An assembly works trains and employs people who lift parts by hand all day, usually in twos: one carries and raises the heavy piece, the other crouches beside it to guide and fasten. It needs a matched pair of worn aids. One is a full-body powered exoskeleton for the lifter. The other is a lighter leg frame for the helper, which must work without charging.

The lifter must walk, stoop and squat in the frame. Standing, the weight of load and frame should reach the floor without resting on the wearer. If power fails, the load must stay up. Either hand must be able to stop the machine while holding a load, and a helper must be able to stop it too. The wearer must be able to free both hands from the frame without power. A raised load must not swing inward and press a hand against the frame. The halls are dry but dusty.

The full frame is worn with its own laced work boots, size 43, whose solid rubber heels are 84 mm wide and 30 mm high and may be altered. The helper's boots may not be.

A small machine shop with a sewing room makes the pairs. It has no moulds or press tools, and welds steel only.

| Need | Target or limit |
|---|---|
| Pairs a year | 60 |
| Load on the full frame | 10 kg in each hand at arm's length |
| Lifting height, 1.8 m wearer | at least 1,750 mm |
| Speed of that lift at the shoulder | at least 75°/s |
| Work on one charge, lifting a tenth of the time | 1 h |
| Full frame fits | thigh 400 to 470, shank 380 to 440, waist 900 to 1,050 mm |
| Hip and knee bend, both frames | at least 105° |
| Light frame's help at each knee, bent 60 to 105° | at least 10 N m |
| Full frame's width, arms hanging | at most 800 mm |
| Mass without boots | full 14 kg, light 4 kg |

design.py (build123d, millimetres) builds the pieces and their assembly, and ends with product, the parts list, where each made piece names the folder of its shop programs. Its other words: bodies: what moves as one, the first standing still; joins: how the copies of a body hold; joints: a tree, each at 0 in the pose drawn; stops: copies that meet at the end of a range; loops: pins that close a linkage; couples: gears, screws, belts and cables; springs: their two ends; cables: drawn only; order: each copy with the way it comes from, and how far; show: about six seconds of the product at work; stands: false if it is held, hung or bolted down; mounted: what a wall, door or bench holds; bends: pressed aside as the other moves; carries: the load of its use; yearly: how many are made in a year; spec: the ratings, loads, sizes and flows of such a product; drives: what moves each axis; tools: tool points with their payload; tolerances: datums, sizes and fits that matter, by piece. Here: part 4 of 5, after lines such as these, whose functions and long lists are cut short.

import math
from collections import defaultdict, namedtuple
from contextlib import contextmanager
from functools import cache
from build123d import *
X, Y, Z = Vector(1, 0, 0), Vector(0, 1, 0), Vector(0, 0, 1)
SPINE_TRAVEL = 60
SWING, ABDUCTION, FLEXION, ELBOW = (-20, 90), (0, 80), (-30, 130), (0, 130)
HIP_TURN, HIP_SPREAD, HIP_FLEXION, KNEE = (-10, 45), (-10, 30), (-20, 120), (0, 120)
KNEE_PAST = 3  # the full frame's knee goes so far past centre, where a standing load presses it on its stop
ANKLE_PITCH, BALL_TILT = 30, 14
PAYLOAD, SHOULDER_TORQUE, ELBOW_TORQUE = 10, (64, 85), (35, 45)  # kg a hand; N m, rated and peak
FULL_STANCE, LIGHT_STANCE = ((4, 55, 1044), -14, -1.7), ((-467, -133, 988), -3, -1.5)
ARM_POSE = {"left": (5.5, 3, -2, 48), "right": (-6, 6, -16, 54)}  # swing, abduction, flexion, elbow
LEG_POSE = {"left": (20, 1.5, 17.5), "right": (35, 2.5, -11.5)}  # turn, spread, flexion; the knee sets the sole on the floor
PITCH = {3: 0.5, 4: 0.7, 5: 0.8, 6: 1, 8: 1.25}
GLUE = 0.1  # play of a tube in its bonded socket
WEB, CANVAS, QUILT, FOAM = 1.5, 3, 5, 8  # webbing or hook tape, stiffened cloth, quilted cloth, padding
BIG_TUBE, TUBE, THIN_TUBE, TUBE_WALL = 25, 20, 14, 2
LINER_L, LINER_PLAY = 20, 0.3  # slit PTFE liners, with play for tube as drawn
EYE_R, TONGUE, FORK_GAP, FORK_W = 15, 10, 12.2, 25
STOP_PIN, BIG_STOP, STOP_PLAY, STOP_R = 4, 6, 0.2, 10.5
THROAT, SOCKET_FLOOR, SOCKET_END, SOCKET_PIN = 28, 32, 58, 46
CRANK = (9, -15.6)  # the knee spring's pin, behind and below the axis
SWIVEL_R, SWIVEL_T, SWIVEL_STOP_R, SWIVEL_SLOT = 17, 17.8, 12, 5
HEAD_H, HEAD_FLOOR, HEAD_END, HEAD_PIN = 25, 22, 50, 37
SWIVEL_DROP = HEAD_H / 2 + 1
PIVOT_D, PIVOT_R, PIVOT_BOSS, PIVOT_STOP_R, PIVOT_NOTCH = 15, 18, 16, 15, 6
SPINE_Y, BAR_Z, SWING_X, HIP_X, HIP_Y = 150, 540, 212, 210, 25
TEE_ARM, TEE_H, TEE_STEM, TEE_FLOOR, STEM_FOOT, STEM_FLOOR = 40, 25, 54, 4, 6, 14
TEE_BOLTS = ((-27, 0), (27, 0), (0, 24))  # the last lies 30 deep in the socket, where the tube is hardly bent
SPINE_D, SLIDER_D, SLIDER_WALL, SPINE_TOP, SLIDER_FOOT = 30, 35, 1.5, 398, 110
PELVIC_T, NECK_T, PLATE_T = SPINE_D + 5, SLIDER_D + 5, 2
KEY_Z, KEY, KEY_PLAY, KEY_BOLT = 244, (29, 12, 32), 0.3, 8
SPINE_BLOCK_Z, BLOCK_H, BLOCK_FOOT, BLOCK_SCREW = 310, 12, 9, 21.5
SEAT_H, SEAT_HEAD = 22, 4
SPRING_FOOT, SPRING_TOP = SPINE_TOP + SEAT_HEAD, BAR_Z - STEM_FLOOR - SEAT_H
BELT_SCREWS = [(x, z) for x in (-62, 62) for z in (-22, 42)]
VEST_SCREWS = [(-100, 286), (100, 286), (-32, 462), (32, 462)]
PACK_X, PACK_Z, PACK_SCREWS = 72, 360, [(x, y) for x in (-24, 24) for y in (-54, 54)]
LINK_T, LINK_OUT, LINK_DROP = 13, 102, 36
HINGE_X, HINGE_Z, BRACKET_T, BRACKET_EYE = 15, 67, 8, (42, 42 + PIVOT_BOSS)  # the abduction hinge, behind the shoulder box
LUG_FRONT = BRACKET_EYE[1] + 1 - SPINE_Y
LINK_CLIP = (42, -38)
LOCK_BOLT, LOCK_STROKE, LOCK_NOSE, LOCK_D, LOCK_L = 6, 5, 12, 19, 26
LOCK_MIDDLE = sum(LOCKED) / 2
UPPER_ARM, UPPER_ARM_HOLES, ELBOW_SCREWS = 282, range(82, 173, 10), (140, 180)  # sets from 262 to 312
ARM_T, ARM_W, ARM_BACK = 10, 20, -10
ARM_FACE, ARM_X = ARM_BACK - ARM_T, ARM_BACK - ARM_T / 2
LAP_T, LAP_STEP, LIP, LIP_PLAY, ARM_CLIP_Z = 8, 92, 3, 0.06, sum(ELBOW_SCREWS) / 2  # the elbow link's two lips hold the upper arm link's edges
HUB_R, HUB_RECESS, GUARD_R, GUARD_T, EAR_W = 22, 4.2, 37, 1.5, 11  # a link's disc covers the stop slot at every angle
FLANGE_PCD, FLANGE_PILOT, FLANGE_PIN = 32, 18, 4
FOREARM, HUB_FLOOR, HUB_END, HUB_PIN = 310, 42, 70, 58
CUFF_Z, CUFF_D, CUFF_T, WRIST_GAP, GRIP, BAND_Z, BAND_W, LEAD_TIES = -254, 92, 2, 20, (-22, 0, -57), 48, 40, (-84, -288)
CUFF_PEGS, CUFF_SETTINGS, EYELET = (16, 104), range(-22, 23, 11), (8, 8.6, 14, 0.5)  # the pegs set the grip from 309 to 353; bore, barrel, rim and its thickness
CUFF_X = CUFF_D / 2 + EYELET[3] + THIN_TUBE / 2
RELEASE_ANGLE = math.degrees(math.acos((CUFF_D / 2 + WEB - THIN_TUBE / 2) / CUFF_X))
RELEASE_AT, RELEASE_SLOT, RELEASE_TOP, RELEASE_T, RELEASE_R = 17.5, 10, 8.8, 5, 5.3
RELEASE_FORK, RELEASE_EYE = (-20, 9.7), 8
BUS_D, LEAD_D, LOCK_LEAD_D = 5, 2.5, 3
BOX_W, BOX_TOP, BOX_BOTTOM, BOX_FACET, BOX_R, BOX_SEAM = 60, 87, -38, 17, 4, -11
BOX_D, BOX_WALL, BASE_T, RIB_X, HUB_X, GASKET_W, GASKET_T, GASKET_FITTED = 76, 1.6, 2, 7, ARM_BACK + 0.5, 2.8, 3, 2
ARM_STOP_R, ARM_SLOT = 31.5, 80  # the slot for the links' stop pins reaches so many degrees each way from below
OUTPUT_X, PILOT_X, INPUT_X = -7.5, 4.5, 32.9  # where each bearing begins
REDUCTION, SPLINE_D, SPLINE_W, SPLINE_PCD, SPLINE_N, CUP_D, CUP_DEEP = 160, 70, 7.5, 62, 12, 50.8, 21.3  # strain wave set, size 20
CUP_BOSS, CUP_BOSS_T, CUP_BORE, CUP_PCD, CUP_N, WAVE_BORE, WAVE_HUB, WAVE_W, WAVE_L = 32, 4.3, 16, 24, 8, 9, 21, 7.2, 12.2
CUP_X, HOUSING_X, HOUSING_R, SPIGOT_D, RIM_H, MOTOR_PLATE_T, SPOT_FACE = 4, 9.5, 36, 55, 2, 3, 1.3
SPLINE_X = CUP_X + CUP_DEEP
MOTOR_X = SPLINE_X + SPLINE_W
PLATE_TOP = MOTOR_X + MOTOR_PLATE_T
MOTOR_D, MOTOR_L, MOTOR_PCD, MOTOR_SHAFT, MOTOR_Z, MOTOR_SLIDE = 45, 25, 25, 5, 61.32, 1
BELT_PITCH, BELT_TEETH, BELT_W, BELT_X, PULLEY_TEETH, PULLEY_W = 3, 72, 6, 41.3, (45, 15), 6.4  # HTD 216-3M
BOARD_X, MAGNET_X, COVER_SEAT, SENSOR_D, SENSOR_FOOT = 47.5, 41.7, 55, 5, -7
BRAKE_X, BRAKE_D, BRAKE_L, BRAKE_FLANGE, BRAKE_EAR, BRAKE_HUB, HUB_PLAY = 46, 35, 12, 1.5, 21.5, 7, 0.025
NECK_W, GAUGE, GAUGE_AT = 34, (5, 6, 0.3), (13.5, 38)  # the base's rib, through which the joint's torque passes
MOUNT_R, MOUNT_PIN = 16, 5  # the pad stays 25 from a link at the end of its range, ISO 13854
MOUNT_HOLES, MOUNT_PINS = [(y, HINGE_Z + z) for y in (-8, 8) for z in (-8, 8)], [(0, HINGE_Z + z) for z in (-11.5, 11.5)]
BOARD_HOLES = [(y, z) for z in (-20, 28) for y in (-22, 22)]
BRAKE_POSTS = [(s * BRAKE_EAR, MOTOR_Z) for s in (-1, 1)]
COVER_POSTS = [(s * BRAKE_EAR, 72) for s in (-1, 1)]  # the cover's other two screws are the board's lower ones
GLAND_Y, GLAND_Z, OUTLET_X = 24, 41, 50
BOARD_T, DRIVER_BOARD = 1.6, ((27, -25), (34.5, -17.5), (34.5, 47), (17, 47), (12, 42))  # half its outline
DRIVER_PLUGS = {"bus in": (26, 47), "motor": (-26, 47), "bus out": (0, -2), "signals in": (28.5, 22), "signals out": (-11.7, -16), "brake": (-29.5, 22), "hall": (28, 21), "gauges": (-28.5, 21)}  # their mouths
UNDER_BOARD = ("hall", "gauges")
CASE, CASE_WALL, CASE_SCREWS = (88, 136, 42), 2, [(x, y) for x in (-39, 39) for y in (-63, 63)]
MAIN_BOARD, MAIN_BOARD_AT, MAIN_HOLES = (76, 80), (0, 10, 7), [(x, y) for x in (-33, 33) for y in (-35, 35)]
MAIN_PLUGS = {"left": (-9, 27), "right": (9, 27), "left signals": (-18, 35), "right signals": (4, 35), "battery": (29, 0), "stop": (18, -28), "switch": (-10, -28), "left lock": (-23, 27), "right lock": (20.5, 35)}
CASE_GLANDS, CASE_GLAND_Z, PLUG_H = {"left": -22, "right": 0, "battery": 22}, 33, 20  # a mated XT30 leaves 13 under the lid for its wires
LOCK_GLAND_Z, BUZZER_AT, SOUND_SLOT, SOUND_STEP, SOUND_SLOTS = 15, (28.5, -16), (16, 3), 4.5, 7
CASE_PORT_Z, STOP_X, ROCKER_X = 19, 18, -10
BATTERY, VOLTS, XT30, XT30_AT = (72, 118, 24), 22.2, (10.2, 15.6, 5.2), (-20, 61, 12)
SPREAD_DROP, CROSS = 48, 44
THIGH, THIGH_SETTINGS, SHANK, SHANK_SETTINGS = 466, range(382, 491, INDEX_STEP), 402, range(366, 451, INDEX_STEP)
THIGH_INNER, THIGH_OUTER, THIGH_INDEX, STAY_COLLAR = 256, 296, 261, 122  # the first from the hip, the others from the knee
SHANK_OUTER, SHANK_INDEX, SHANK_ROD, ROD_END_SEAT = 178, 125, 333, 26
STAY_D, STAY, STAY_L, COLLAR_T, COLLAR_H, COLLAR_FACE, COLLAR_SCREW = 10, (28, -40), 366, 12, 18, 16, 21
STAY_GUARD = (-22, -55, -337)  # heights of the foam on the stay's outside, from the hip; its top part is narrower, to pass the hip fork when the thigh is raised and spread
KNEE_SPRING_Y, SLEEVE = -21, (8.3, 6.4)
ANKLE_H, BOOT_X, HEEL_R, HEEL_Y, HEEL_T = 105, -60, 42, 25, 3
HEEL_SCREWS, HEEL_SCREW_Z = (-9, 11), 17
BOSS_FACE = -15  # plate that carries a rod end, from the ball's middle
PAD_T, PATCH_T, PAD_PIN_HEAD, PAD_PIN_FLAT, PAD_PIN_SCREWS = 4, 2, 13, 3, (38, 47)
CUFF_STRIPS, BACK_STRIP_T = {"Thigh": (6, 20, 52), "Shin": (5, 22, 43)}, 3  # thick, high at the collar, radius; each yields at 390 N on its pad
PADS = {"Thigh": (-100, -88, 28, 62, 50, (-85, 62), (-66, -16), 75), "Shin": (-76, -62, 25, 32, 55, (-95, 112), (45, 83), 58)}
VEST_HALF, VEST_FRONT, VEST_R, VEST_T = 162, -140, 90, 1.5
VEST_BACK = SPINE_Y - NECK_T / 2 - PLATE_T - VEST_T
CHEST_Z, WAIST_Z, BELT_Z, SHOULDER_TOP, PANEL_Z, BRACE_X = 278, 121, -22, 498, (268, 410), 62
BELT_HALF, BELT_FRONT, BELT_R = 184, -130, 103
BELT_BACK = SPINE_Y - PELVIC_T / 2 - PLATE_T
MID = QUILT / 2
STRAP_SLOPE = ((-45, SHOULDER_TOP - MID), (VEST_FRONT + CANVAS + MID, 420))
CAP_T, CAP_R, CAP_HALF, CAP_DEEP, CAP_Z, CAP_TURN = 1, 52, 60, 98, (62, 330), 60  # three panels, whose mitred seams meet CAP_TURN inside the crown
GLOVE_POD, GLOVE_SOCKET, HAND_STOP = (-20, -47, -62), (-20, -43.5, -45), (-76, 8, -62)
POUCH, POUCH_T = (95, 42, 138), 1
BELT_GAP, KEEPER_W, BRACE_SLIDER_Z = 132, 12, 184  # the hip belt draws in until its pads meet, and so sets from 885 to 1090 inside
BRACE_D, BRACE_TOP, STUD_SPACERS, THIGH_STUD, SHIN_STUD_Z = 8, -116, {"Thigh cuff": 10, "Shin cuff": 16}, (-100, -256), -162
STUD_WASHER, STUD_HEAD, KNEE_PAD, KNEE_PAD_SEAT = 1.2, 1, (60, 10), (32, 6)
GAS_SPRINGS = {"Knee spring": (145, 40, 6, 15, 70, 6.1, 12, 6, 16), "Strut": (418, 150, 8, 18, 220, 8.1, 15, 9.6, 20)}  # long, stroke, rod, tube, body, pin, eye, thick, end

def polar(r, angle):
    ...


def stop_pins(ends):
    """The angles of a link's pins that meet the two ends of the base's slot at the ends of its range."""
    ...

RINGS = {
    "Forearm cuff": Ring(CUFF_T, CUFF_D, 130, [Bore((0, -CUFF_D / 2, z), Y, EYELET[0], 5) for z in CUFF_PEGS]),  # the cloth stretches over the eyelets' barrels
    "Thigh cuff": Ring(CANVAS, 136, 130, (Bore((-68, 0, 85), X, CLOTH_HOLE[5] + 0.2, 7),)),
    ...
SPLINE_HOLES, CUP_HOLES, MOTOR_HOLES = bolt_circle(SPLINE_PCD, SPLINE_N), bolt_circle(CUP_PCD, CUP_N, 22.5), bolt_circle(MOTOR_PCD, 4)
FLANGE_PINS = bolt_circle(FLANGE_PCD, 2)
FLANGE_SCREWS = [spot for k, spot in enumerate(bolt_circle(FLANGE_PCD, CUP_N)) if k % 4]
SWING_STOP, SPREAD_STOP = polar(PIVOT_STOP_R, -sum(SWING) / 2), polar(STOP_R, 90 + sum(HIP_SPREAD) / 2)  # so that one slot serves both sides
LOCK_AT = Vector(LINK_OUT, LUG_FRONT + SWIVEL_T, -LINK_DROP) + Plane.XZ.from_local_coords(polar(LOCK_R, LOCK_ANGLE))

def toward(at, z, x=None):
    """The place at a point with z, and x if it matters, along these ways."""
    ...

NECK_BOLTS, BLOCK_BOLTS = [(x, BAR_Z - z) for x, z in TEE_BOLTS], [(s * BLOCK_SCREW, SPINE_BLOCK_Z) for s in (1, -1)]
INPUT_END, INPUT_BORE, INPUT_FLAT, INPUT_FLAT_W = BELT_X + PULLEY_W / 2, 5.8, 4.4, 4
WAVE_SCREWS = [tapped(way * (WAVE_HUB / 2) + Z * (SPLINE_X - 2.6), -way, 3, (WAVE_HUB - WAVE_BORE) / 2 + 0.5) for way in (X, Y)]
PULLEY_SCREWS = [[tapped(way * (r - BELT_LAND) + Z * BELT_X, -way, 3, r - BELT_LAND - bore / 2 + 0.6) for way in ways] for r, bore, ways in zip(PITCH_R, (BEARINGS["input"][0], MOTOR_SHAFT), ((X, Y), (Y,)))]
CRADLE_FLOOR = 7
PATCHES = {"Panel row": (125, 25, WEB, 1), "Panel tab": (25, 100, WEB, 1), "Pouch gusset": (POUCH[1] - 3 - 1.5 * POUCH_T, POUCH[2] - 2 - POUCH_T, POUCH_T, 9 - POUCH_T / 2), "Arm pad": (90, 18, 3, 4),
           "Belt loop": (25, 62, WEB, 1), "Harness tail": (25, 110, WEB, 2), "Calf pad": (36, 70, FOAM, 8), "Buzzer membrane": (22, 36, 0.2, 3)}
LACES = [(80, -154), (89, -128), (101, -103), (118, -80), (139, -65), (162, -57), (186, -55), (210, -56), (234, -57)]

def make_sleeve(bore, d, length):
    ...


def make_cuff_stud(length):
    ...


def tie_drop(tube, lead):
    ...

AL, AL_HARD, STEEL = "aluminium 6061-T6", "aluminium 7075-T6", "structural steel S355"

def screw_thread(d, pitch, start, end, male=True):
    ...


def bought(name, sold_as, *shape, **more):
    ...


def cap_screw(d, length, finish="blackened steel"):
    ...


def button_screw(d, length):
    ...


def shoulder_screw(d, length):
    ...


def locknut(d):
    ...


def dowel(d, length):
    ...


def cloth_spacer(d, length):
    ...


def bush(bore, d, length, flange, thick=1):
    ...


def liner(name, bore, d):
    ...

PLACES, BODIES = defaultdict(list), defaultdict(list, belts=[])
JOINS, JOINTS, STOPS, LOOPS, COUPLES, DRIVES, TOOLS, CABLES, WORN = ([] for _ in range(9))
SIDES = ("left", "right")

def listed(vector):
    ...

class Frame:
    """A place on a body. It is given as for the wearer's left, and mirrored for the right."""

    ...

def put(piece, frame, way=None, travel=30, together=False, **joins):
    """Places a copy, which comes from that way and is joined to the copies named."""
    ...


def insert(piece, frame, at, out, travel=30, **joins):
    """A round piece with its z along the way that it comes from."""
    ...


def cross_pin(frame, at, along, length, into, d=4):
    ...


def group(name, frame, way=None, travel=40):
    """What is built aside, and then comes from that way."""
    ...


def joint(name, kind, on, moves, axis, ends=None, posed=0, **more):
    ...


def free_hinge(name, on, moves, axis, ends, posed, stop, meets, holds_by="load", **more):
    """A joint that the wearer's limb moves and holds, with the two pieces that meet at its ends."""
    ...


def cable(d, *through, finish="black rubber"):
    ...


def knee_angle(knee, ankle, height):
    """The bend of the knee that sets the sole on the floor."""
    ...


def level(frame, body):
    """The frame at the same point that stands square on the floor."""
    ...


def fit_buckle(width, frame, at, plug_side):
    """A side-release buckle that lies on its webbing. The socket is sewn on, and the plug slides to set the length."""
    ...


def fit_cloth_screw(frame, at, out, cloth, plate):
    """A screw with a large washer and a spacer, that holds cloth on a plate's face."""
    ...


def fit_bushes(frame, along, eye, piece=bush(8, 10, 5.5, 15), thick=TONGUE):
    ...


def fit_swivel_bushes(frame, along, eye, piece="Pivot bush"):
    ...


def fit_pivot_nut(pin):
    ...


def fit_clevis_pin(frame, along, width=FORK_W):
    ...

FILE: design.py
def fit_rod_end(name, frame, stud, ball):
    place = frame * toward((0, 0, 0), -stud, Y)
    with group(name, frame, -stud, 25):
        eye = put("Rod end", place)
        put("Rod end ball", ball * toward((0, 0, 0), Z, Y), together=True)
        put("Jam nut", place * Pos(0, 0, -ROD_END_SEAT), -Z)
    return eye


def fit_ball_bolt(frame):
    insert("Ball spacer", frame, X * 6, X)
    insert(cap_screw(8, 25, "zinc steel"), frame, X * 9, X, 35)


def spring_halves(name, side):
    return [f"{name} {half}-{SIDES.index(side) + 1}" for half in ("tube", "rod")]


def gas_spring(name, thigh, shank):
    """The frames of a gas spring's two eyes, which lie at these frames, and its joints."""
    along = (thigh.local.inverse() * shank.local).position
    tube = (thigh * toward((0, 0, 0), along, X)).on(f"{name} tube")
    rod = (tube * Pos(0, 0, along.length)).on(f"{name} rod")
    long, stroke = GAS_SPRINGS["Strut" if "strut" in name else "Knee spring"][:2]
    joint(f"{name} eye", "hinge", thigh, tube, X)
    joint(f"{name} stroke", "slide", tube, rod, Z, (long - stroke, long), along.length)
    LOOPS.append({"between": [rod.body, shank.body], "at": listed(rod.point()), "axis": listed(rod.way(X))})
    return tube, rod


def fit_set_screw(frame, hole, bears):
    """A set screw whose tip bears so far from the axis."""
    insert("Set screw M3x3", frame, Z * Vector(hole.at).Z - hole.along * (bears + 3), -hole.along)


def fit_drive(name, fixed, moving, ends, posed, grommet, rated, peak):
    """A box with motor, brake, belt, strain wave gear, angle and torque sensors, and driver. All four are the same; the driver's current limit sets the torque.
    0.0258 N m an ampere, 480 to 1 and 62 % give 7.7 N m an ampere; 90 degrees a second is 7200 rpm, at 20.4 V. The brake holds 96 N m at the joint.
    The gauges feel which way the wearer pushes, before the gear moves, and the motor follows; the grip sensor sets how much of the load it takes."""
    axial = lambda frame: frame * toward((0, 0, 0), X, Y)
    box = Frame(fixed.place(), fixed.body)
    still, out = axial(box), axial(Frame(moving.place(), moving.body))
    wave, rotor = still.on(f"{name} wave"), (still * Pos(0, MOTOR_Z, 0)).on(f"{name} rotor")
    base = put("Drive base", box)
    for y, z in MOUNT_PINS:
        insert(dowel(MOUNT_PIN, 14), box, (RIB_X - 0.5, y, z), -X, press=base)
    for s in (1, -1):
        put("Torque gauge", still * Pos(s * GAUGE_AT[0], GAUGE_AT[1], RIB_X), Z, glue=base)
    # The output bearing's rings are a light press fit, drawn at their nominal sizes, and lie between shoulders
    put("Outer ring output", still * Pos(0, 0, OUTPUT_X), Z, press=base)
    ring = put("Inner ring output", out * Pos(0, 0, OUTPUT_X), together=True)
    shaft = put("Output shaft", out, Z, press=ring)
    for x, y in FLANGE_PINS:
        insert(dowel(FLANGE_PIN, 12), out, (x, y, OUTPUT_X + 6), -Z, press=shaft)
    put("Gear housing", box, X)
    cup = put("Flexspline", out, Z)
    put("Cup washer", out, Z)
    for x, y in CUP_HOLES:
        insert(cap_screw(5, 12), out, (x, y, CUP_X + CUP_BOSS_T + 1), Z, 40)
    tube = put("Sensor tube", out, Z, 40, glue=shaft)
    put("Angle magnet", out * Pos(0, 0, MAGNET_X), Z, glue=tube)
    put("Circular spline", still, Z)
    with group(f"{name} input", still, Z, 45):  # each bearing is pressed on by its inner ring, with the shaft's other end on the anvil; packed with grease
        spindle = put("Input shaft", wave)
        put("Inner ring input", wave * Pos(0, 0, INPUT_X), Z, press=spindle)
        put("Outer ring input", still * Pos(0, 0, INPUT_X), together=True)
        generator = put("Wave generator", wave, -Z, 35, glue=spindle)  # retaining compound
        for hole in WAVE_SCREWS:
            fit_set_screw(wave, hole, WAVE_BORE / 2 - 0.015)
        put("Inner ring pilot", wave * Pos(0, 0, PILOT_X), -Z, press=spindle)
        put("Outer ring pilot", out * Pos(0, 0, PILOT_X), together=True)
    with group(f"{name} motor", box, X):
        put("Motor plate", box)
        motor = put("Motor stator", rotor.on(fixed.body), -Z), put("Motor rotor", rotor, together=True)
        for x, y in MOTOR_HOLES:
            insert(button_screw(3, 8), rotor.on(fixed.body), (x, y, PLATE_TOP), Z)
        small = put("Motor pulley", rotor, Z)
        fit_set_screw(rotor, PULLEY_SCREWS[1][0], MOTOR_SHAFT / 2 - 0.5)
    for x, y in SPLINE_HOLES:
        insert(cap_screw(3, 30), still, (x, y, PLATE_TOP - SPOT_FACE), Z, 45)
    large = put("Gear pulley", wave, Z, glue=spindle)  # retaining compound, which alone holds 8 N m where the motor gives 0.85
    for hole in PULLEY_SCREWS[0]:
        fit_set_screw(wave, hole, INPUT_FLAT)
    belt = put("Timing belt", still, "wound")
    brake = rotor * Pos(0, 0, BRAKE_X)
    put("Brake stator", brake.on(fixed.body), Z)
    put("Brake rotor", brake, together=True, glue=motor[1])  # on the flat, with retaining compound
    for y, z in BRAKE_POSTS:
        insert(button_screw(3, 6), box, (BRAKE_X + BRAKE_FLANGE, y, z), X)
    put("Driver board", still * Pos(0, 0, BOARD_X), Z)
    for y, z in BOARD_HOLES[2:]:
        insert(button_screw(3, 6), box, (BOARD_X + BOARD_T, y, z), X)
    inlet = fixed.hand * GLAND_Y
    insert("Cable gland", box, (0, inlet, GLAND_Z), -X)
    insert("Vent plug", box, (0, -inlet, GLAND_Z), -X)
    put("Box gasket", box, X, 60, glue=base)
    with group(f"{name} cover", box, X, 60):
        cover = put("Drive cover", box)
        insert(grommet, box, (OUTLET_X, 0, BOX_BOTTOM + BOX_WALL), -Z, snap=cover)
    for y, z in BOARD_HOLES[:2] + COVER_POSTS:
        insert(button_screw(3, 12), box, (COVER_SEAT, y, z), X)

    joint(name, "hinge", fixed, moving, -X, ends, posed)
    joint(f"{name} wave", "hinge", fixed, wave * Pos(0, 0, SPLINE_X), Z * -fixed.hand)
    joint(f"{name} motor", "hinge", fixed, rotor * Pos(0, 0, SPLINE_X), Z * -fixed.hand)
    COUPLES.append({"follows": f"{name} wave", "drive": name, "ratio": -REDUCTION, "between": [generator, cup], "unit": True})
    COUPLES.append({"follows": f"{name} motor", "drive": f"{name} wave", "ratio": PULLEY_TEETH[0] / PULLEY_TEETH[1], "between": [small, large], "belt": belt})
    DRIVES.append({"joint": name, "by": list(motor), "rated": rated, "peak": peak, "speed": 90, "brake": True})
    plug = lambda which, way, aside=0: box.via((BOARD_X - 2.2 if which in UNDER_BOARD else BOARD_X + BOARD_T + 2.6, DRIVER_PLUGS[which][0] + aside, DRIVER_PLUGS[which][1]), way)
    over_brake = [fixed.via((38, 31, 81), X)] if fixed.hand > 0 else [box.via((36, -29, 81), (1, 0.2, 0.15)), box.via((52, -10, 82), Y), box.via((54, 16.5, 82), Y)]
    fork = box.via((54, 31, 65), -Z)  # here the sheath ends
    cable(BUS_D, fixed.via((-5, GLAND_Y, GLAND_Z), X), fixed.via((6, GLAND_Y, GLAND_Z), X), fixed.via((22, 27, 57), (0, 0.2, 1)), fixed.via((22, 28.6, 65), (0, 0.2, 1)), *over_brake, fork)
    for s, colour in ((-1, "red"), (1, "black")):
        cable(1.7, fork, plug("bus in", -Z, 2.5 * s), finish=f"{colour} rubber")
    cable(2.3, fork, box.via((56.5, 29, 48), -Z), box.via((56, 28.5, 32), -Z), plug("signals in", -Z), finish="grey rubber")
    for k in (-1, 0, 1):  # the three phases
        lead = Vector(0, *polar(1, 180 + 6 * k))
        cable(1.8, box.via(Vector(MOTOR_X - 3, 0, MOTOR_Z) + lead * 20, lead), box.via((35, 2.2 * k - 31, 66 - 2 * k), (1, -0.1, 0.7)), box.via((46, 2.2 * k - 31, 68 - 2 * k), (1, 0, -0.4)), plug("motor", -Z, 3.5 * k), finish="red rubber")
    lead = Vector(0, *polar(1, -25))
    cable(2, box.via(Vector(MOTOR_X - 3, 0, MOTOR_Z) + lead * 20, lead), box.via((33, 30, 45), (1, 0.2, -1)), box.via((43, 30, 31), (0.5, 0, -1)), plug("hall", -Z), finish="grey rubber")
    lead = Vector(0, *polar(1, 235))
    cable(1.6, box.via(Vector(BRAKE_X + BRAKE_L - 2, 0, MOTOR_Z) + lead * (BRAKE_D / 2), lead), box.via((56, -26, 31), (0, -1, -1)), plug("brake", -Z), finish="blue rubber")
    gauge = lambda s, way: box.via((RIB_X + GAUGE[2], s * GAUGE_AT[0], GAUGE_AT[1]), way)
    cable(0.6, gauge(1, -Y), box.via((RIB_X + 0.4, 0, GAUGE_AT[1] - 1), -Y), gauge(-1, -Y), finish="white rubber")
    cable(1.4, gauge(-1, X), box.via((20, -16, 37), X), box.via((29, -26, 36), (0.5, -1, 0)), box.via((42, -30, 31), (1, 0, -1)), plug("gauges", -Z), finish="white rubber")
    return box, base, plug


def fit_link(name, piece, frame, ends, base):
    """A link with its stop pins, which keep the drive within the wearer's range."""
    link = put(piece, frame)
    pins = [insert(dowel(BIG_STOP, 16), frame, (ARM_FACE, *polar(ARM_STOP_R, a)), X, press=link) for a in stop_pins(ends)]
    low, high = next(j["range"] for j in JOINTS if j["name"] == name)
    STOPS.extend({"joint": name, "at": end, "between": [pin, base]} for end, pin in ((low, pins[-1]), (high, pins[0])))
    return link


@contextmanager
def on_output(name, frame):
    """What is built aside, and then screwed to a drive's flange, on its pilot and two dowels."""
    with group(name, frame, -X):
        yield
    for y, z in FLANGE_SCREWS:
        insert(cap_screw(4, 16), frame, (ARM_FACE + HUB_RECESS, y, z), -X)


def fit_arm(torso, head):
    side = torso.side
    swing, abduction, flexion, elbow = ARM_POSE[side]
    link = (torso * Pos(SWING_X, SPINE_Y, BAR_Z - SWIVEL_DROP) * Rot(0, 0, swing)).on(f"{side} shoulder link")
    lug = link * Pos(LINK_OUT, LUG_FRONT, -LINK_DROP)
    hinge = (link * Pos(LINK_OUT, -SPINE_Y, -LINK_DROP) * Rot(0, -abduction, 0)).on(f"{side} shoulder")
    shoulder = hinge * Pos(-HINGE_X, 0, -HINGE_Z)
    upper = (shoulder * Rot(-flexion, 0, 0)).on(f"{side} upper arm")
    lower = upper * Pos(0, 0, -UPPER_ARM)
    fore = (lower * Rot(-elbow, 0, 0)).on(f"{side} forearm")
    cuff_at = fore * Pos(ARM_X - CUFF_X, 0, CUFF_Z)
    wrist = cuff_at * Pos(0, 0, -WRIST_GAP)
    latch = cuff_at * Rot(0, 0, RELEASE_ANGLE) * Pos(CUFF_D / 2 + WEB / 2 + RELEASE_TOP - RELEASE_T / 2 - 0.1, -RELEASE_AT, BAND_Z) * Rot(0, 0, 90)
    swing_pin, hinge_pin = link * Pos(0, 0, -PIVOT_BOSS), hinge * toward(Y * BRACKET_EYE[0], Y)

    with group(f"{side} shoulder link", link, -Z, 45):
        arm = put(f"Shoulder link {side}", link)
        put("Pivot pin", swing_pin, -Z, 55, press=arm)
        swing_stop = insert(dowel(BIG_STOP, 16), link, (*SWING_STOP, PIVOT_NOTCH - 16), Z, press=arm)
        fit_swivel_bushes(lug, Y, arm)
        clip = link * toward((*LINK_CLIP, -LINK_T), -Z, (-1, -1, 0))
        put("Cable clip", clip, Z)
        lead_clip = clip * Pos(0, 0, 2) * Rot(0, 0, 180)
        put("Lead clip", lead_clip, Z)
        insert(button_screw(4, 12), lead_clip, Z * 2, Z)
        lock = link * toward(LOCK_AT, Y)
        bolt = lock.on(f"{side} lock bolt")
        solenoid = [put("Lock body", lock, Z, 25), put("Lock bolt", bolt, together=True)]
    fit_pivot_nut(swing_pin)
    free_hinge(f"{side} swing", torso, link, Z, SWING, swing, swing_stop, head)

    with group(f"{side} arm", hinge, -Y, 35):
        bracket = shoulder * toward(Z * HINGE_Z, Y, X)
        shoulder_box, base, shoulder_plug = fit_drive(f"{side} flexion", shoulder, upper, FLEXION, flexion, "Cable grommet", *SHOULDER_TORQUE)
        with group(f"{side} bracket", shoulder, -X, 50):
            eye = put(f"Shoulder bracket {side}", bracket)
            put("Pivot pin", hinge_pin, -Z, 55, press=eye)
            abduction_stop = insert(dowel(BIG_STOP, 16), bracket, (HINGE_X - PIVOT_STOP_R, 0, BRACKET_EYE[1] + PIVOT_NOTCH - 16), Z, press=eye)
        for y, z in MOUNT_HOLES:
            insert(button_screw(5, 14), shoulder, (-BRACKET_T, y, z), -X)
        with on_output(f"{side} upper arm", upper):
            bar = fit_link(f"{side} flexion", "Upper arm link", upper, FLEXION, base)
        with group(f"{side} elbow", lower, X):
            elbow_box, base, elbow_plug = fit_drive(f"{side} elbow", lower, fore, ELBOW, elbow, "Lead grommet", *ELBOW_TORQUE)
            put("Elbow link", lower, -X)
            for y, z in MOUNT_HOLES:
                insert(button_screw(5, 16), lower, (ARM_BACK, y, z), -X)
            with on_output(f"{side} forearm", fore):
                hub = fit_link(f"{side} elbow", "Forearm hub", fore, ELBOW, base)
                rod = put("Forearm rod", fore * Pos(ARM_X, 0, 0), -Z, 40, glue=hub)
                cross_pin(fore, (ARM_X, 0, -HUB_PIN), Y, 18, hub)
                for z in CUFF_PEGS:  # their heads stand in the cuff's eyelets, and take the hand's load into the rod
                    insert(cap_screw(4, 20), fore, (ARM_X - THIN_TUBE / 2, 0, CUFF_Z + z), -X)
                    insert(locknut(4), fore, (ARM_X + THIN_TUBE / 2, 0, CUFF_Z + z), X)
                with group(f"{side} cuff", cuff_at, -X):
                    cuff = put("Forearm cuff", cuff_at * Rot(0, 0, 90))
                    for z in CUFF_PEGS:
                        insert("Eyelet", fore, (ARM_X - THIN_TUBE / 2, 0, CUFF_Z + z), -X, stake=cuff)  # its barrel is rolled over the washer
                    glove = put(f"Glove {side}", wrist, -Z, sew=cuff)
                    insert("Hand stop", wrist, HAND_STOP, -X, sew=glove)
                with group(f"{side} latch", latch, -Y):
                    halves = put("Latch fork", latch), put("Latch eye", latch * Rot(0, 0, 180), X, 15)
                    pin_at = latch * toward(Z * RELEASE_FORK[0], -Z)
                    put("Release pin", pin_at, Z, 40, snap=halves[0])
                    put("Release ring", pin_at, together=True)
                put("Cuff band", cuff_at * Pos(0, 0, BAND_Z), "wound", sew=[cuff, halves[1]], tie=rod)
                put("Cuff tab", cuff_at * Pos(0, 0, BAND_Z), "wound", sew=halves[0])
                insert("Glove plug", wrist, GLOVE_SOCKET, Z, 8, press=glove)  # its sprung contacts hold it, and a hand pulls it
                for z in LEAD_TIES:
                    put("Lead tie", fore * toward((ARM_X, 0, z), Z, Y), "tied", tie=rod)
        for z in ELBOW_SCREWS:
            insert(button_screw(5, 16), lower, (ARM_BACK + LAP_T, 0, z), X)
        arm_clip = lower * toward((ARM_BACK + LAP_T, 0, ARM_CLIP_Z), X, Y)
        put("Cable clip", arm_clip, Z)
        insert(button_screw(4, 8), arm_clip, Z * 2, Z)
        crown = ARM_FACE - PATCHES["Arm pad"][2]
        pad = put("Arm pad", lower * toward((ARM_FACE, 0, 155), -X, Z), Z, glue=bar)
        with group(f"{side} shoulder cap", lower, -X):  # soft, so the key reaches the screws behind it
            seams = lower * Pos(crown - CAP_TURN, 0, CAP_Z[1] - CAP_TURN)
            cap = put("Shoulder cap", seams, sew=pad)
            gore = put("Cap gore", seams * Rot(0, -45, 0), Z, sew=cap)
            put("Cap crown", seams * Rot(0, -90, 0), (1, 0, 1), sew=[gore, cap])
            for half in ("Arm tab", "Arm strap"):
                put(half, lower * Pos(0, 0, CAP_Z[0] + 32) * Rot(0, 0, 90), "wound", sew=cap)
            out = Vector(polar(1, -76))
            pouch_at = lower * toward(Vector(crown - CAP_R, CAP_R - CAP_HALF, CAP_Z[0] - 4) + out * (CAP_R + 0.4), out.cross(Z), out) * Pos(0, 0, -27) * Rot(-9, 0, 0)
            pouch = put("Pouch", pouch_at, X, sew=cap)
            for s in (1, -1):
                put("Pouch gusset", pouch_at * toward(((POUCH[1] - 3 + POUCH_T / 2) / 2, POUCH[2] / 2, s * (POUCH[0] / 2 - POUCH_T)), Z * s), Z, 10, sew=pouch)
    fit_pivot_nut(hinge_pin)
    free_hinge(f"{side} abduction", link, hinge * Pos(0, BRACKET_EYE[1] + 1 + SWIVEL_T / 2, 0), -Y, ABDUCTION, abduction, abduction_stop, arm)
    JOINTS.insert(next(k for k, j in enumerate(JOINTS) if j["on"] == hinge.body), JOINTS.pop())
    joint(f"{side} lock", "slide", link, bolt, -Z, (0, LOCK_STROKE), after={f"{side} abduction": LOCK_MIDDLE - abduction})
    STOPS.extend({"joint": f"{side} lock", "at": end, "between": solenoid[::-1]} for end in (0, LOCK_STROKE))
    DRIVES.append({"joint": f"{side} lock", "by": solenoid, "rated": 2, "peak": 4, "speed": 100})
    TOOLS.append({"on": glove, "at": listed(wrist.point(GRIP)), "payload_kg": PAYLOAD})

    def from_controller(gland_z, beside):
        """A cable's way from its gland up the back, through the ties under the bar, and into the loop that lets the shoulder swing."""
        under_bar, port = BAR_Z - tie_drop(TUBE, BUS_D), torso.on(side="left") * Pos(PACK_X - CASE_GLANDS[side], SPINE_Y - NECK_T / 2 + gland_z, PACK_Z + CASE[1] / 2)
        climb = [((48, 4, 500), Z)] if side == "left" else [((-25, 28, 474), (1, 0.1, 0.1)), ((40, 20, 494), (0.5, -0.5, 0.8))]
        way = *climb, ((74, 0, under_bar), X), ((148, 0, under_bar), X), ((198, -14, BAR_Z - 62 + beside.Z), (0.8, -0.5, 0))
        return [port.via(Z * 5, Z), port.via(Z * 13, Z), *(torso.via(Vector(at) + Y * SPINE_Y + beside, along) for at, along in way)]

    cable(LOCK_LEAD_D, *from_controller(LOCK_GLAND_Z, Vector(0, -3.6, 1.8)), lead_clip.via((10, -8, 2.9), Y), lead_clip.via((10, 8, 2.9), Y), link.via((92, -34, -50), (1, 0.3, -0.4)),
          link.via(LOCK_AT + Vector(-12, LOCK_L + 20, -6), (1, 0, 0.4)), lock.via(Z * LOCK_L, -Z))
    # The loop behind the shoulder box gives 160 from clip to gland; the arm spread to its stop takes 145.
    cable(BUS_D, *from_controller(CASE_GLAND_Z, Vector()),
          clip.via((10, 8, 3.9), -Y), clip.via((10, -8, 3.9), -Y), link.via((55, -65, -60), (0.05, -0.1, -1)), link.via((56, -85, -85), -Y),
          shoulder.via((-32, GLAND_Y + 15, GLAND_Z - 9), (0.25, -0.75, 0.55)), shoulder.via((-12, GLAND_Y, GLAND_Z), X), shoulder.via((-5, GLAND_Y, GLAND_Z), X))
    # The coil under the shoulder box gives 290 from grommet to clip; the longest arm, overhead, takes 240.
    fork, held = shoulder_box.via((OUTLET_X + 1.5, 0, BOX_BOTTOM + 16), -Z), Vector(ARM_BACK + LAP_T + 3.9, 10, ARM_CLIP_Z)
    for s, colour in ((-1, "red"), (1, "black")):
        cable(1.7, shoulder_plug("bus out", -Z, 2.5 * s), fork, finish=f"{colour} rubber")
    cable(2.3, shoulder_plug("signals out", -Z), shoulder_box.via((OUTLET_X, -1, BOX_BOTTOM + 5), -Z), finish="grey rubber")
    cable(BUS_D, fork, shoulder_box.via((OUTLET_X, 0, BOX_BOTTOM + 4), -Z), shoulder_box.via((OUTLET_X, 0, BOX_BOTTOM - 3), -Z), upper.via((54, -10, -92), -Z), upper.via((30, -14, -120), -X), upper.via((5, -10, -80), Z),
          upper.via((24, 0, -48), (1, 0.4, 0)), upper.via((42, 12, -68), -Z), lower.via(held + Z * 8, -Z), lower.via(held - Z * 8, -Z), lower.via((-6, 38, 100), (-0.3, 0.4, -1)),
          lower.via((-29, 43, GLAND_Z + 14), (-0.2, -0.6, -0.8)), lower.via((-12, GLAND_Y, GLAND_Z), X), lower.via((-5, GLAND_Y, GLAND_Z), X))
    # The bight behind the elbow gives 230 from grommet to tie; the elbow at 130 degrees takes 165.
    behind = tie_drop(THIN_TUBE, LEAD_D)
    cable(LEAD_D, elbow_plug("signals out", -Z), elbow_box.via((OUTLET_X, 0, BOX_BOTTOM + 4), -Z), elbow_box.via((OUTLET_X, 0, BOX_BOTTOM - 2), -Z), lower.via((40, 40, -50), (-0.4, 1, 0.4)), lower.via((12, 72, -22), (-1, 0.2, 0.2)),
          lower.via((-12, 46, -36), (-0.2, -1, -0.7)), *(fore.via((ARM_X, behind, z), -Z) for z in (LEAD_TIES[0] + 4, LEAD_TIES[0] - 20, CUFF_Z + BAND_Z, LEAD_TIES[1] - 3)),
          fore.via((4, 14, -FOREARM - 36), (0.1, 0.3, -1)), fore.via((-15, 14, -FOREARM - 68), (-0.9, -0.5, 0)), wrist.via((20, -40, -76), (-0.3, -0.6, 0.8)), wrist.via((-4, -52, -16), (-1, 0.3, 0)),
          wrist.via(Vector(GLOVE_SOCKET) + Z * 9, -Z))
    cable(1.6, wrist.via(Vector(GLOVE_POD) + Vector(-22, 3, 0), -X), wrist.via((-70, -27, HAND_STOP[2]), (-0.6, 1, 0)), wrist.via(Vector(HAND_STOP) - Vector(2.5, 8, 0), Y))
    # The release cord's loop lies on the heel of the palm, where the fingers of the same hand hook it in every pose
    ring = Z * (RELEASE_FORK[0] - 27)
    cable(2, latch.via(ring, -Z), wrist.via((-2, 38, -26), (-1, 0.1, -0.6)), wrist.via((-18, 43, -46), (0.5, 0, -1)), wrist.via((8, 38, -40), (1, -0.2, 1)), latch.via(ring - X * 2, Z), finish="red fabric")


def fit_laces(sole, size=1):
    """The two loose ends of a boot's lace."""
    z, y = LACES[-1]
    for s, long in ((1, 95), (-1, 65)):
        cable(2.5, *(sole.via(Vector(at) * size, way) for at, way in (((4 * s, y - 2, z), (s, -1, 0)), ((24 * s, y - 16, z - 22), -Z), ((32 * s, y - 20, z - long), -Z))), finish="black fabric")


def fit_pad(name, collar):
    """The index screw of a telescope, and the bracket, pin and pad that lie on the front of the leg."""
    (x, y), thick = PADS[name][:2], CUFF_STRIPS[name][0]
    face, outside = y - PAD_T / 2, COLLAR_FACE + thick
    pin = collar * toward((x, face - PATCH_T - PAD_PIN_HEAD / 2, 0), X, -Y)
    with group(f"{collar.side} {name.lower()} pad", collar, -Y, 60):
        put(f"{name} bracket", collar)
        put("Pad pin", pin, -X)
        for z in PAD_PIN_SCREWS:
            insert(button_screw(3, 12), pin, (PAD_PIN_FLAT + thick, 0, z), X)
        plate = insert("Pad plate", collar, (x, face - PATCH_T, 0), Y)
        insert(button_screw(5, 12), collar, (x, face, 0), Y)
        pad = put(f"{name} pad", collar * Pos(x, y, 0), Y, sew=plate)
        for half in ("strap", "tab"):
            put(f"{name} {half}", collar * Pos(x, y, 0), "wound", sew=pad)
    insert(button_screw(4, 14), collar, (outside, -COLLAR_SCREW, 0), X, 45)
    lengths = (14, 40)
    if name == "Thigh":
        put("Thigh back strip", collar, Y, 40)
        outside, lengths = outside + BACK_STRIP_T, (18, 45)
    insert(button_screw(4, lengths[0]), collar, (outside, COLLAR_SCREW, 0), X, 45)
    insert(button_screw(5, lengths[1]), collar, (outside, 0, 0), X, 50)

def fit_leg(pelvis, head):
    side = pelvis.side
    turn, spread, flexion = LEG_POSE[side]
    swivel = (pelvis * Pos(HIP_X, HIP_Y, 0) * Rot(0, 0, turn)).on(f"{side} hip fork")
    fork = swivel * Pos(0, 0, -SPREAD_DROP)
    cross = (fork * Rot(0, -spread, 0) * Pos(0, 0, -CROSS)).on(f"{side} hip cross")
    thigh = (cross * Rot(-flexion, 0, 0)).on(f"{side} thigh")
    knee = thigh * Pos(0, 0, -THIGH)
    bend = knee_angle(knee, Z * -SHANK, ANKLE_H)
    shank = (knee * Rot(bend, 0, 0)).on(f"{side} shank")
    ankle = shank * Pos(0, 0, -SHANK)
    foot = level(ankle, f"{side} foot")
    sole = foot * Pos(BOOT_X, 0, -ANKLE_H)

    put("Hip fork", fork)
    turn_stop = insert(dowel(4, 12), swivel, (SWIVEL_STOP_R, 0, -SWIVEL_DROP - 7), Z, press=BODIES[fork.body][0])
    with group(f"{side} hip cross", cross, -Z):
        tongues = put("Hip cross", cross)
        fit_bushes(cross, X, tongues)
        fit_bushes(cross * Pos(0, 0, CROSS), Y, tongues)
    spread_stop = insert(dowel(4, 24), fork, (SPREAD_STOP[0], -12, SPREAD_STOP[1]), Y, press=BODIES[fork.body][0])
    fit_clevis_pin(fork, -Y)
    top_fork = put("Leg fork", thigh, -Z, 40)
    flexion_stop = insert(dowel(4, 24), thigh, (-12, 0, -STOP_R), X, press=top_fork)
    fit_clevis_pin(thigh, X)
    put("Thigh slider", thigh, -Z, 40, glue=top_fork)
    cross_pin(thigh, Z * -SOCKET_PIN, Y, 24, top_fork)
    stay_arm = put("Stay arm", thigh * toward(Z * CRANK[1], Y, X), X)
    for s in (1, -1):
        insert(button_screw(4, 20), thigh, (STAY[0], s * CRANK[0], CRANK[1]), X)
    stay = insert("Thigh stay", thigh, (*STAY, CRANK[1] + COLLAR_T / 2), -Z, glue=stay_arm)
    with group(f"{side} lower thigh", knee, -Z, 110):
        tongue = put("Knee tongue", knee)
        fit_bushes(knee, X, tongue)
        tube = put("Thigh tube", knee, Z, 40, glue=tongue)
        cross_pin(knee, Z * SOCKET_PIN, Y, 28, tongue)
        collar = put("Stay collar", knee * toward(Z * STAY_COLLAR, Y, X), -Y, 170, glue=tube)
        cross_pin(knee, Z * STAY_COLLAR, X, 28, collar)
        put("Thigh collar", knee * Pos(0, 0, THIGH_INDEX), Z, glue=tube)
        insert(liner("Thigh liner", TUBE + LINER_PLAY, BIG_TUBE - 2 * TUBE_WALL - GLUE), knee, Z * (THIGH_OUTER - LINER_L), Z, glue=tube)
    insert("Set screw M4x6", knee, (STAY[0], STAY[1] - 11, STAY_COLLAR), -Y)
    fit_pad("Thigh", knee * Pos(0, 0, THIGH_INDEX))
    for piece, low in (("Stay guard", STAY_GUARD[2]), ("Stay guard top", STAY_GUARD[1])):  # cut to the thigh's setting
        put(piece, thigh * Pos(*STAY, low) * Rot(0, 0, 180), -X, glue=stay)

    low_fork = put("Leg fork", shank, -Z, 40)
    fit_clevis_pin(shank, X)
    tube = put("Shank tube", shank, -Z, 40, glue=low_fork)
    cross_pin(shank, Z * -SOCKET_PIN, Y, 24, low_fork)
    put("Shin collar", shank * Pos(0, 0, -SHANK_INDEX), -Z, 70, glue=tube)
    insert(bush(14, 16, 12, 22), shank, Z * -SHANK_OUTER, -Z, glue=tube)
    put("Shank rod", ankle, -Z, 120)
    fit_pad("Shin", shank * Pos(0, 0, -SHANK_INDEX))

    posts = knee * Pos(FORK_W / 2, KNEE_SPRING_Y, STAY_COLLAR), shank * Pos(FORK_W / 2, *CRANK)
    free_hinge(f"{side} hip turn", pelvis, swivel, Z, HIP_TURN, turn, turn_stop, head, lifted=True)
    free_hinge(f"{side} hip spread", fork, cross * Pos(0, 0, CROSS), -Y, HIP_SPREAD, spread, spread_stop, tongues, lifted=True)
    free_hinge(f"{side} hip", cross, thigh, -X, HIP_FLEXION, flexion, flexion_stop, tongues, lifted=True, after={f"{side} abduction": 60})
    free_hinge(f"{side} knee", thigh, shank, X, (-KNEE_PAST, KNEE[1]), bend, low_fork, tongue, spring_halves("Knee spring", side), lifted=True)
    spring, plunger = gas_spring(f"{side} knee spring", *(post * Pos(SLEEVE[0] + SLEEVE[1] / 2, 0, 0) for post in posts))
    for post in posts:
        insert("Eye sleeve", post, (0, 0, 0), X)
    put("Knee spring tube", spring, X)
    put("Knee spring rod", plunger, together=True)
    for post in posts:
        insert(button_screw(4, 20), post, X * sum(SLEEVE), X)

    eye = fit_rod_end(f"{side} ankle", ankle, Z, foot)
    with group(f"{side} boot", foot, -X):
        heel = put(f"Heel bracket {side}", sole)
        insert("Ball boss", foot, (0, 0, 0), X, weld=heel)  # TIG
        buffer = insert("Ankle buffer", foot, X * BOSS_FACE, X)  # squeezed by 1 against the eye: about 1 N m keeps the empty boot upright
        with group(f"{side} pinned boot", sole, -Y, 120):
            shoe = put("Work boot", sole)
            for y in HEEL_SCREWS:
                insert("Heel pin", sole, (0, y, HEEL_SCREW_Z), X, 90, glue=shoe)
        for s in (1, -1):
            for y in HEEL_SCREWS:
                insert(button_screw(5, 12), sole, (s * (HEEL_R + HEEL_T), y, HEEL_SCREW_Z), X * s)
    fit_ball_bolt(foot)
    fit_laces(sole)
    joint(f"{side} ankle", "ball", shank, ankle.on(foot.body), X, range={"tilt": [-BALL_TILT, BALL_TILT], "lean": [-BALL_TILT, BALL_TILT], "turn": [-ANKLE_PITCH, ANKLE_PITCH]}, holds_by=[buffer, eye], lifted=True)


def fit_electrics(torso):
    back = lambda x: torso * toward((x, SPINE_Y - NECK_T / 2, PACK_Z), Y, -X)
    case, cradle = back(PACK_X), back(-PACK_X)
    wide, high, deep = CASE
    ports = {name: Vector(x, high / 2, CASE_GLAND_Z) for name, x in CASE_GLANDS.items()}
    lock_ports = {f"{side} lock": Vector(CASE_GLANDS[side], high / 2, LOCK_GLAND_Z) for side in SIDES}
    stop, rocker = (case * toward((x, -high / 2, CASE_PORT_Z), -Y, turn) for x, turn in ((STOP_X, -Z), (ROCKER_X, X)))
    with group("controller", case, Z):
        shell = put("Controller case", case)
        for at in [(x, y, deep) for x, y in CASE_SCREWS] + [Vector(MAIN_BOARD_AT) + Vector(at) for at in MAIN_HOLES]:
            insert("Insert M3", case, at, Z, press=shell)
        for at in (ports | lock_ports).values():
            insert("Cable gland", case, at, Y)
            insert("Gland nut", case, at - Y * CASE_WALL, -Y, 8)
    holder = put("Battery cradle", cradle, Z)
    for frame in (case, cradle):
        for x, y in PACK_SCREWS:
            insert(button_screw(4, 10), frame, (x, y, CASE_WALL), Z, 45)
            insert(locknut(4), frame, (x, y, -PLATE_T), -Z)
    put("Stop button", stop, Z, 40)
    insert("Stop button nut", stop, Z * -CASE_WALL, -Z, 36)
    put("Main board", case * Pos(MAIN_BOARD_AT), Z)
    for x, y in MAIN_HOLES:
        insert(button_screw(3, 6), case * Pos(MAIN_BOARD_AT), (x, y, BOARD_T), Z)
    put("Main switch", rocker, Z, snap=shell)
    with group("controller lid", case, Z):
        lid = put("Controller lid", case * Pos(0, 0, deep))
        under = deep - PATCHES["Buzzer membrane"][2]
        put("Buzzer membrane", case * Pos(*MAIN_BOARD_AT[:2], 0) * Pos(*BUZZER_AT, under), -Z, glue=lid)  # by its edge; keeps dust out of the grille
    for x, y in CASE_SCREWS:
        insert(button_screw(3, 8), case, (x, y, deep + 2.5), Z)
    pack = put("Battery", cradle * Pos(0, 0, CRADLE_FLOOR), [Y * 75, Z * 45], snap=holder)
    socket = cradle * Pos(0, 0, CRADLE_FLOOR) * Pos(XT30_AT)
    put("Battery plug", socket, Y, 15, press=pack)  # its sprung contacts hold it, and a hand pulls it

    plug = lambda which, way, aside=Vector(): case.via(Vector(MAIN_BOARD_AT) + Vector(*MAIN_PLUGS[which], BOARD_T + 1) + aside, way)
    for name, at in ports.items():
        fork = case.via(at - Y * 7, Y)
        cable(BUS_D, fork, case.via(at + Y * 5, Y))
        for s, colour in ((1, "red"), (-1, "black")):
            pole = (Y if name == "battery" else -X) * (2.5 * s)
            cable(2.2 if name == "battery" else 1.7, plug(name, Z, pole), plug(name, Z, pole + Z * PLUG_H), plug(name, Y, pole + Vector(0, 9, PLUG_H + 8)), fork, finish=f"{colour} rubber")
        if name in SIDES:
            cable(2.3, plug(f"{name} signals", Z), plug(f"{name} signals", Z, Z * 10), fork, finish="grey rubber")
    for name, at in lock_ports.items():
        cable(LOCK_LEAD_D, plug(name, Z), plug(name, Z, Z * 9), plug(name, (-1, 2, -1), Vector(-5, 9, 15)), case.via(at - Y * 7, Y), case.via(at + Y * 5, Y))
    inlet = ports["battery"]
    cable(BUS_D, socket.via(Y * (XT30[1] / 2), Y), cradle.via((-42, 94, 38), (-1, 0.1, 0.6)), case.via(inlet + Vector(26, 32, 7), (-1, 0, -0.2)), case.via(inlet + Y * 12, -Y), case.via(inlet + Y * 5, -Y))
    for s in (1, -1):
        cable(1.4, stop.via((0, 4 * s, -33), -Z), plug("stop", -Z, X * (1.25 * s)), finish="yellow rubber")
        cable(1.4, rocker.via((4 * s, 0, -18), -Z), plug("switch", -Z, X * (1.25 * s)), finish="red rubber")


def fit_vest(pelvis, torso):
    front = lambda frame, y, x=0, z=0: frame * toward((x, y, z), -Y, X)
    with group("hip belt", pelvis, -Y):
        belt = put("Hip belt", pelvis)
        put("Belt lining", pelvis, Z, 130, glue=belt)
        for side in SIDES:
            out = Vector(polar(1, -66))
            loop_at = Vector(BELT_HALF - BELT_R, BELT_FRONT + CANVAS / 2 + BELT_R, -12) + out * (BELT_R + CANVAS / 2)
            put("Belt loop", pelvis.on(side=side) * toward(loop_at, out, Z.cross(out)), Z, sew=belt)
        put("Belt tail", pelvis * Pos(0, 0, BELT_Z), "threaded", sew=[belt, fit_buckle(50, pelvis, (0, BELT_FRONT, BELT_Z), -X)])
        put("Belt keeper", front(pelvis, BELT_FRONT, (KEEPER_W - BELT_GAP) / 2, BELT_Z), Z, sew=belt)  # on the pad's end; the strap and its tail slide through it
        put("Belt strap", pelvis.on(side="right") * Pos(0, 0, BELT_Z), "threaded", sew=belt)
    WORN.append(belt)
    for x, z in BELT_SCREWS:
        fit_cloth_screw(pelvis, (x, BELT_BACK, z), -Y, CANVAS, PLATE_T)
    with group("vest", torso, -Y):
        pad = put("Back pad", front(torso, VEST_BACK + VEST_T))
        straps = []
        for side in SIDES:
            half = torso.on(side=side)
            straps.append(put(f"Shoulder strap {side}", half * toward((0, 0, 0), X, Y), -X, sew=pad))
            put("Epaulette", half * toward((132, 0, SHOULDER_TOP), -Y, X), Y, sew=straps[-1])
            top, foot = (Vector(0, *p) for p in STRAP_SLOPE)
            out = (foot - top).normalized().cross(X)
            for part, x in ((0.33, 108), (0.68, 93)):
                put("D ring", half * toward(top + (foot - top) * part + X * x + out * MID, out, top - foot), Z, sew=straps[-1])
        collar = put("Collar", torso * Pos(0, 0, SHOULDER_TOP), Z, sew=straps)
        put("Collar lining", torso * Pos(0, 0, SHOULDER_TOP), Z, 100, glue=collar)
        panel = put("Chest panel", torso, -Y, sew=straps)
        for z in (322, 354, 386):
            put("Panel row", front(torso, VEST_FRONT, -16, z), Z, sew=panel)
        put("Panel tab", front(torso, VEST_FRONT, 60, 356), Z, sew=panel)
        for name, z in (("Chest strap", CHEST_Z), ("Waist strap", WAIST_Z)):
            put(name, torso, "threaded", sew=[pad, fit_buckle(50, torso, (0, VEST_FRONT, z), X)])
        for x in (BRACE_X, -BRACE_X):
            put("Strap slider", front(torso, VEST_FRONT + WEB, x, BRACE_SLIDER_Z), Z)
            put("Front brace", torso * toward((x, VEST_FRONT + WEB, 0), X, Z), "threaded", sew=panel)
        put("Back cushion", front(torso, VEST_BACK), [Z * 40, Y * -400], glue=pad)
    for x, z in VEST_SCREWS:
        fit_cloth_screw(torso, (x, VEST_BACK + VEST_T, z), -Y, VEST_T, PLATE_T)


def stance(at, heading, lean):
    return Frame(Pos(at) * Rot(0, 0, heading) * Rot(0, lean, 0), "belts")


FULL, LIGHT = stance(*FULL_STANCE), stance(*LIGHT_STANCE)


def fit_head(piece, frame, tube, bushes):
    with group(f"{frame.side} {piece.lower()}", frame, X):
        head = put(piece, frame, glue=tube)
        fit_swivel_bushes(frame * Pos(0, 0, -HEAD_H / 2), Z, head, bushes)
    cross_pin(frame, X * -HEAD_PIN, Z, 24, head)
    return head


def fit_plate(piece, frame, thick, bolts):
    """A plate on a tee's stem, and on spacers from its arms."""
    gap = (thick - TEE_H) / 2
    for x, z in bolts[:2]:
        insert(bought(f"Plate spacer {gap:g}", f"aluminium spacer 5.3 x 12 x {gap:g}", make_sleeve, 5.3, 12, gap, material="aluminium", finish=AL), frame, (x, -TEE_H / 2, z), -Y)
    put(piece, frame * toward(Y * (-thick / 2), -Y, X), Z)
    for x, z in bolts:
        back = (TEE_H if x else thick) / 2
        insert(button_screw(5, 5 * math.ceil((thick / 2 + back + 9) / 5)), frame, (x, -thick / 2 - PLATE_T, z), -Y, 55)
        insert(locknut(5), frame, (x, back, z), Y)


def fit_full_frame():
    spine, torso = FULL * Pos(0, SPINE_Y, 0), FULL.on("torso")
    slider = spine.on("torso")
    tee = put("Pelvic tee", spine)
    hips, shoulders = {}, {}
    for side in SIDES:
        arm = put("Yoke arm", spine.on(side=side) * toward((0, 0, 0), -Y, X), X, 45, glue=tee)
        hips[side] = fit_head("Hip head", FULL.on(side=side) * Pos(HIP_X, HIP_Y, 0) * Rot(0, 0, -90), arm, bush(10, 12, 7, 18))
    with group("spine", spine, Z, 45):
        tube = put("Spine tube", spine, glue=tee)
        bore = SLIDER_D - 2 * SLIDER_WALL
        insert(liner("Slider bush", SPINE_D + GLUE, bore - LINER_PLAY), spine, Z * (SPINE_TOP - LINER_L), Z, glue=tube)
        insert("Spring seat", spine, Z * (SPRING_FOOT - SEAT_H), Z)
        key = put("Spine key", slider * Pos(0, 0, KEY_Z), X, 35)
        outer = put("Spine slider", slider, Z, 300)
        insert(liner("Spine liner", SPINE_D + LINER_PLAY, bore - GLUE), slider, Z * (SLIDER_FOOT + LINER_L), -Z, 125, glue=outer)
        fit_clevis_pin(slider * Pos(0, 0, KEY_Z), X, SLIDER_D)
    fit_plate("Lumbar plate", spine, PELVIC_T, TEE_BOLTS)
    put("Spine spring", spine * Pos(0, 0, SPRING_FOOT), Z, 130)
    put("Spring seat", slider * toward(Z * (BAR_Z - STEM_FLOOR), -Z), -Z)
    joint("spine", "slide", spine, slider * Pos(0, 0, KEY_Z), Z, (0, SPINE_TRAVEL))
    STOPS.extend({"joint": "spine", "at": end, "between": [key, tube]} for end in (0, SPINE_TRAVEL))
    put("Spine block", slider * Pos(0, 0, SPINE_BLOCK_Z), Z, 240, glue=outer)
    tee = put("Neck tee", slider * toward(Z * BAR_Z, -Z), -Z, 45, glue=outer)
    for side in SIDES:
        bar = slider.on(side=side) * toward(Z * BAR_Z, X, -Z)
        outrigger = put("Outrigger", bar, Z, 45, glue=tee)
        shoulders[side] = fit_head("Swing head", slider.on(side=side) * Pos(SWING_X, 0, BAR_Z), outrigger, "Pivot bush")
        for x in (80, 142):
            put("Cable tie", bar * Pos(0, 0, x), "tied", tie=outrigger)
    fit_plate("Back plate", slider, NECK_T, NECK_BOLTS)
    for x, z in BLOCK_BOLTS:
        insert(button_screw(4, 10), slider, (x, -NECK_T / 2 - PLATE_T, z), -Y)
    fit_electrics(torso)
    fit_vest(FULL, torso)
    for side in SIDES:
        fit_arm(torso.on(side=side), shoulders[side])
    for side in SIDES:
        pelvis = FULL.on(side=side)
        with group(f"{side} leg", pelvis, -Z, 10):
            fit_leg(pelvis, hips[side])
        insert(shoulder_screw(10, 20), pelvis.on(f"{side} hip fork"), (HIP_X, HIP_Y, -SWIVEL_DROP), Z, 40)


def fit_cuff(name, frame, stud, wall, straps):
    """A padded cuff of the light frame, on a bright stud through a wall of that thickness.
    It opens at the back; each strap is sewn to its outer half, crosses the opening, and closes in front with hook tape."""
    ring, spacer = RINGS[name], STUD_SPACERS[name]
    face = Vector(stud) + Y * (wall / 2 + spacer + STUD_WASHER)
    height, length = ring.holes[0].at[2], wall + spacer + 10
    place = frame * Pos(face + Vector(0, ring.d / 2, -height)) * Rot(0, 0, 90)
    insert(bought(f"Stud spacer {spacer}", f"aluminium spacer 5.3 x 10 x {spacer}", make_sleeve, 5.3, 10, spacer, material="aluminium", finish=AL), frame, Vector(stud) + Y * (wall / 2), Y)
    insert("Large washer M5", frame, face - Y * STUD_WASHER, Y)
    with group(f"{frame.side} {name.lower()}", frame, Y, 10):
        cuff = put(name, place)
        for z in straps:
            strap = put(f"{name} strap", place * Pos(0, 0, z) * Rot(0, 0, 100), "wound", sew=cuff)
            put(f"{name} tab", place * Pos(0, 0, z) * Rot(0, 0, -45), "wound", sew=strap)
    insert(cloth_spacer(5, ring.t), frame, face, Y)
    piece = bought(f"Cuff stud M5x{length}", f"wafer-head socket screw M5 x {length}, head 19 x 1", make_cuff_stud, length, material="steel", finish="zinc steel", threads=screw_thread(5, PITCH[5], 0, -length))
    insert(piece, frame, face + Y * ring.t, Y, 45)
    insert("Washer M5", frame, Vector(stud) - Y * (wall / 2), -Y)
    insert("Dome nut M5", frame, Vector(stud) - Y * (wall / 2 + 1), -Y)
    put(f"{name} lining", place * Pos(0, 0, height - RINGS[f"{name} lining"].length / 2), X, 20, glue=cuff)
    return cuff, place
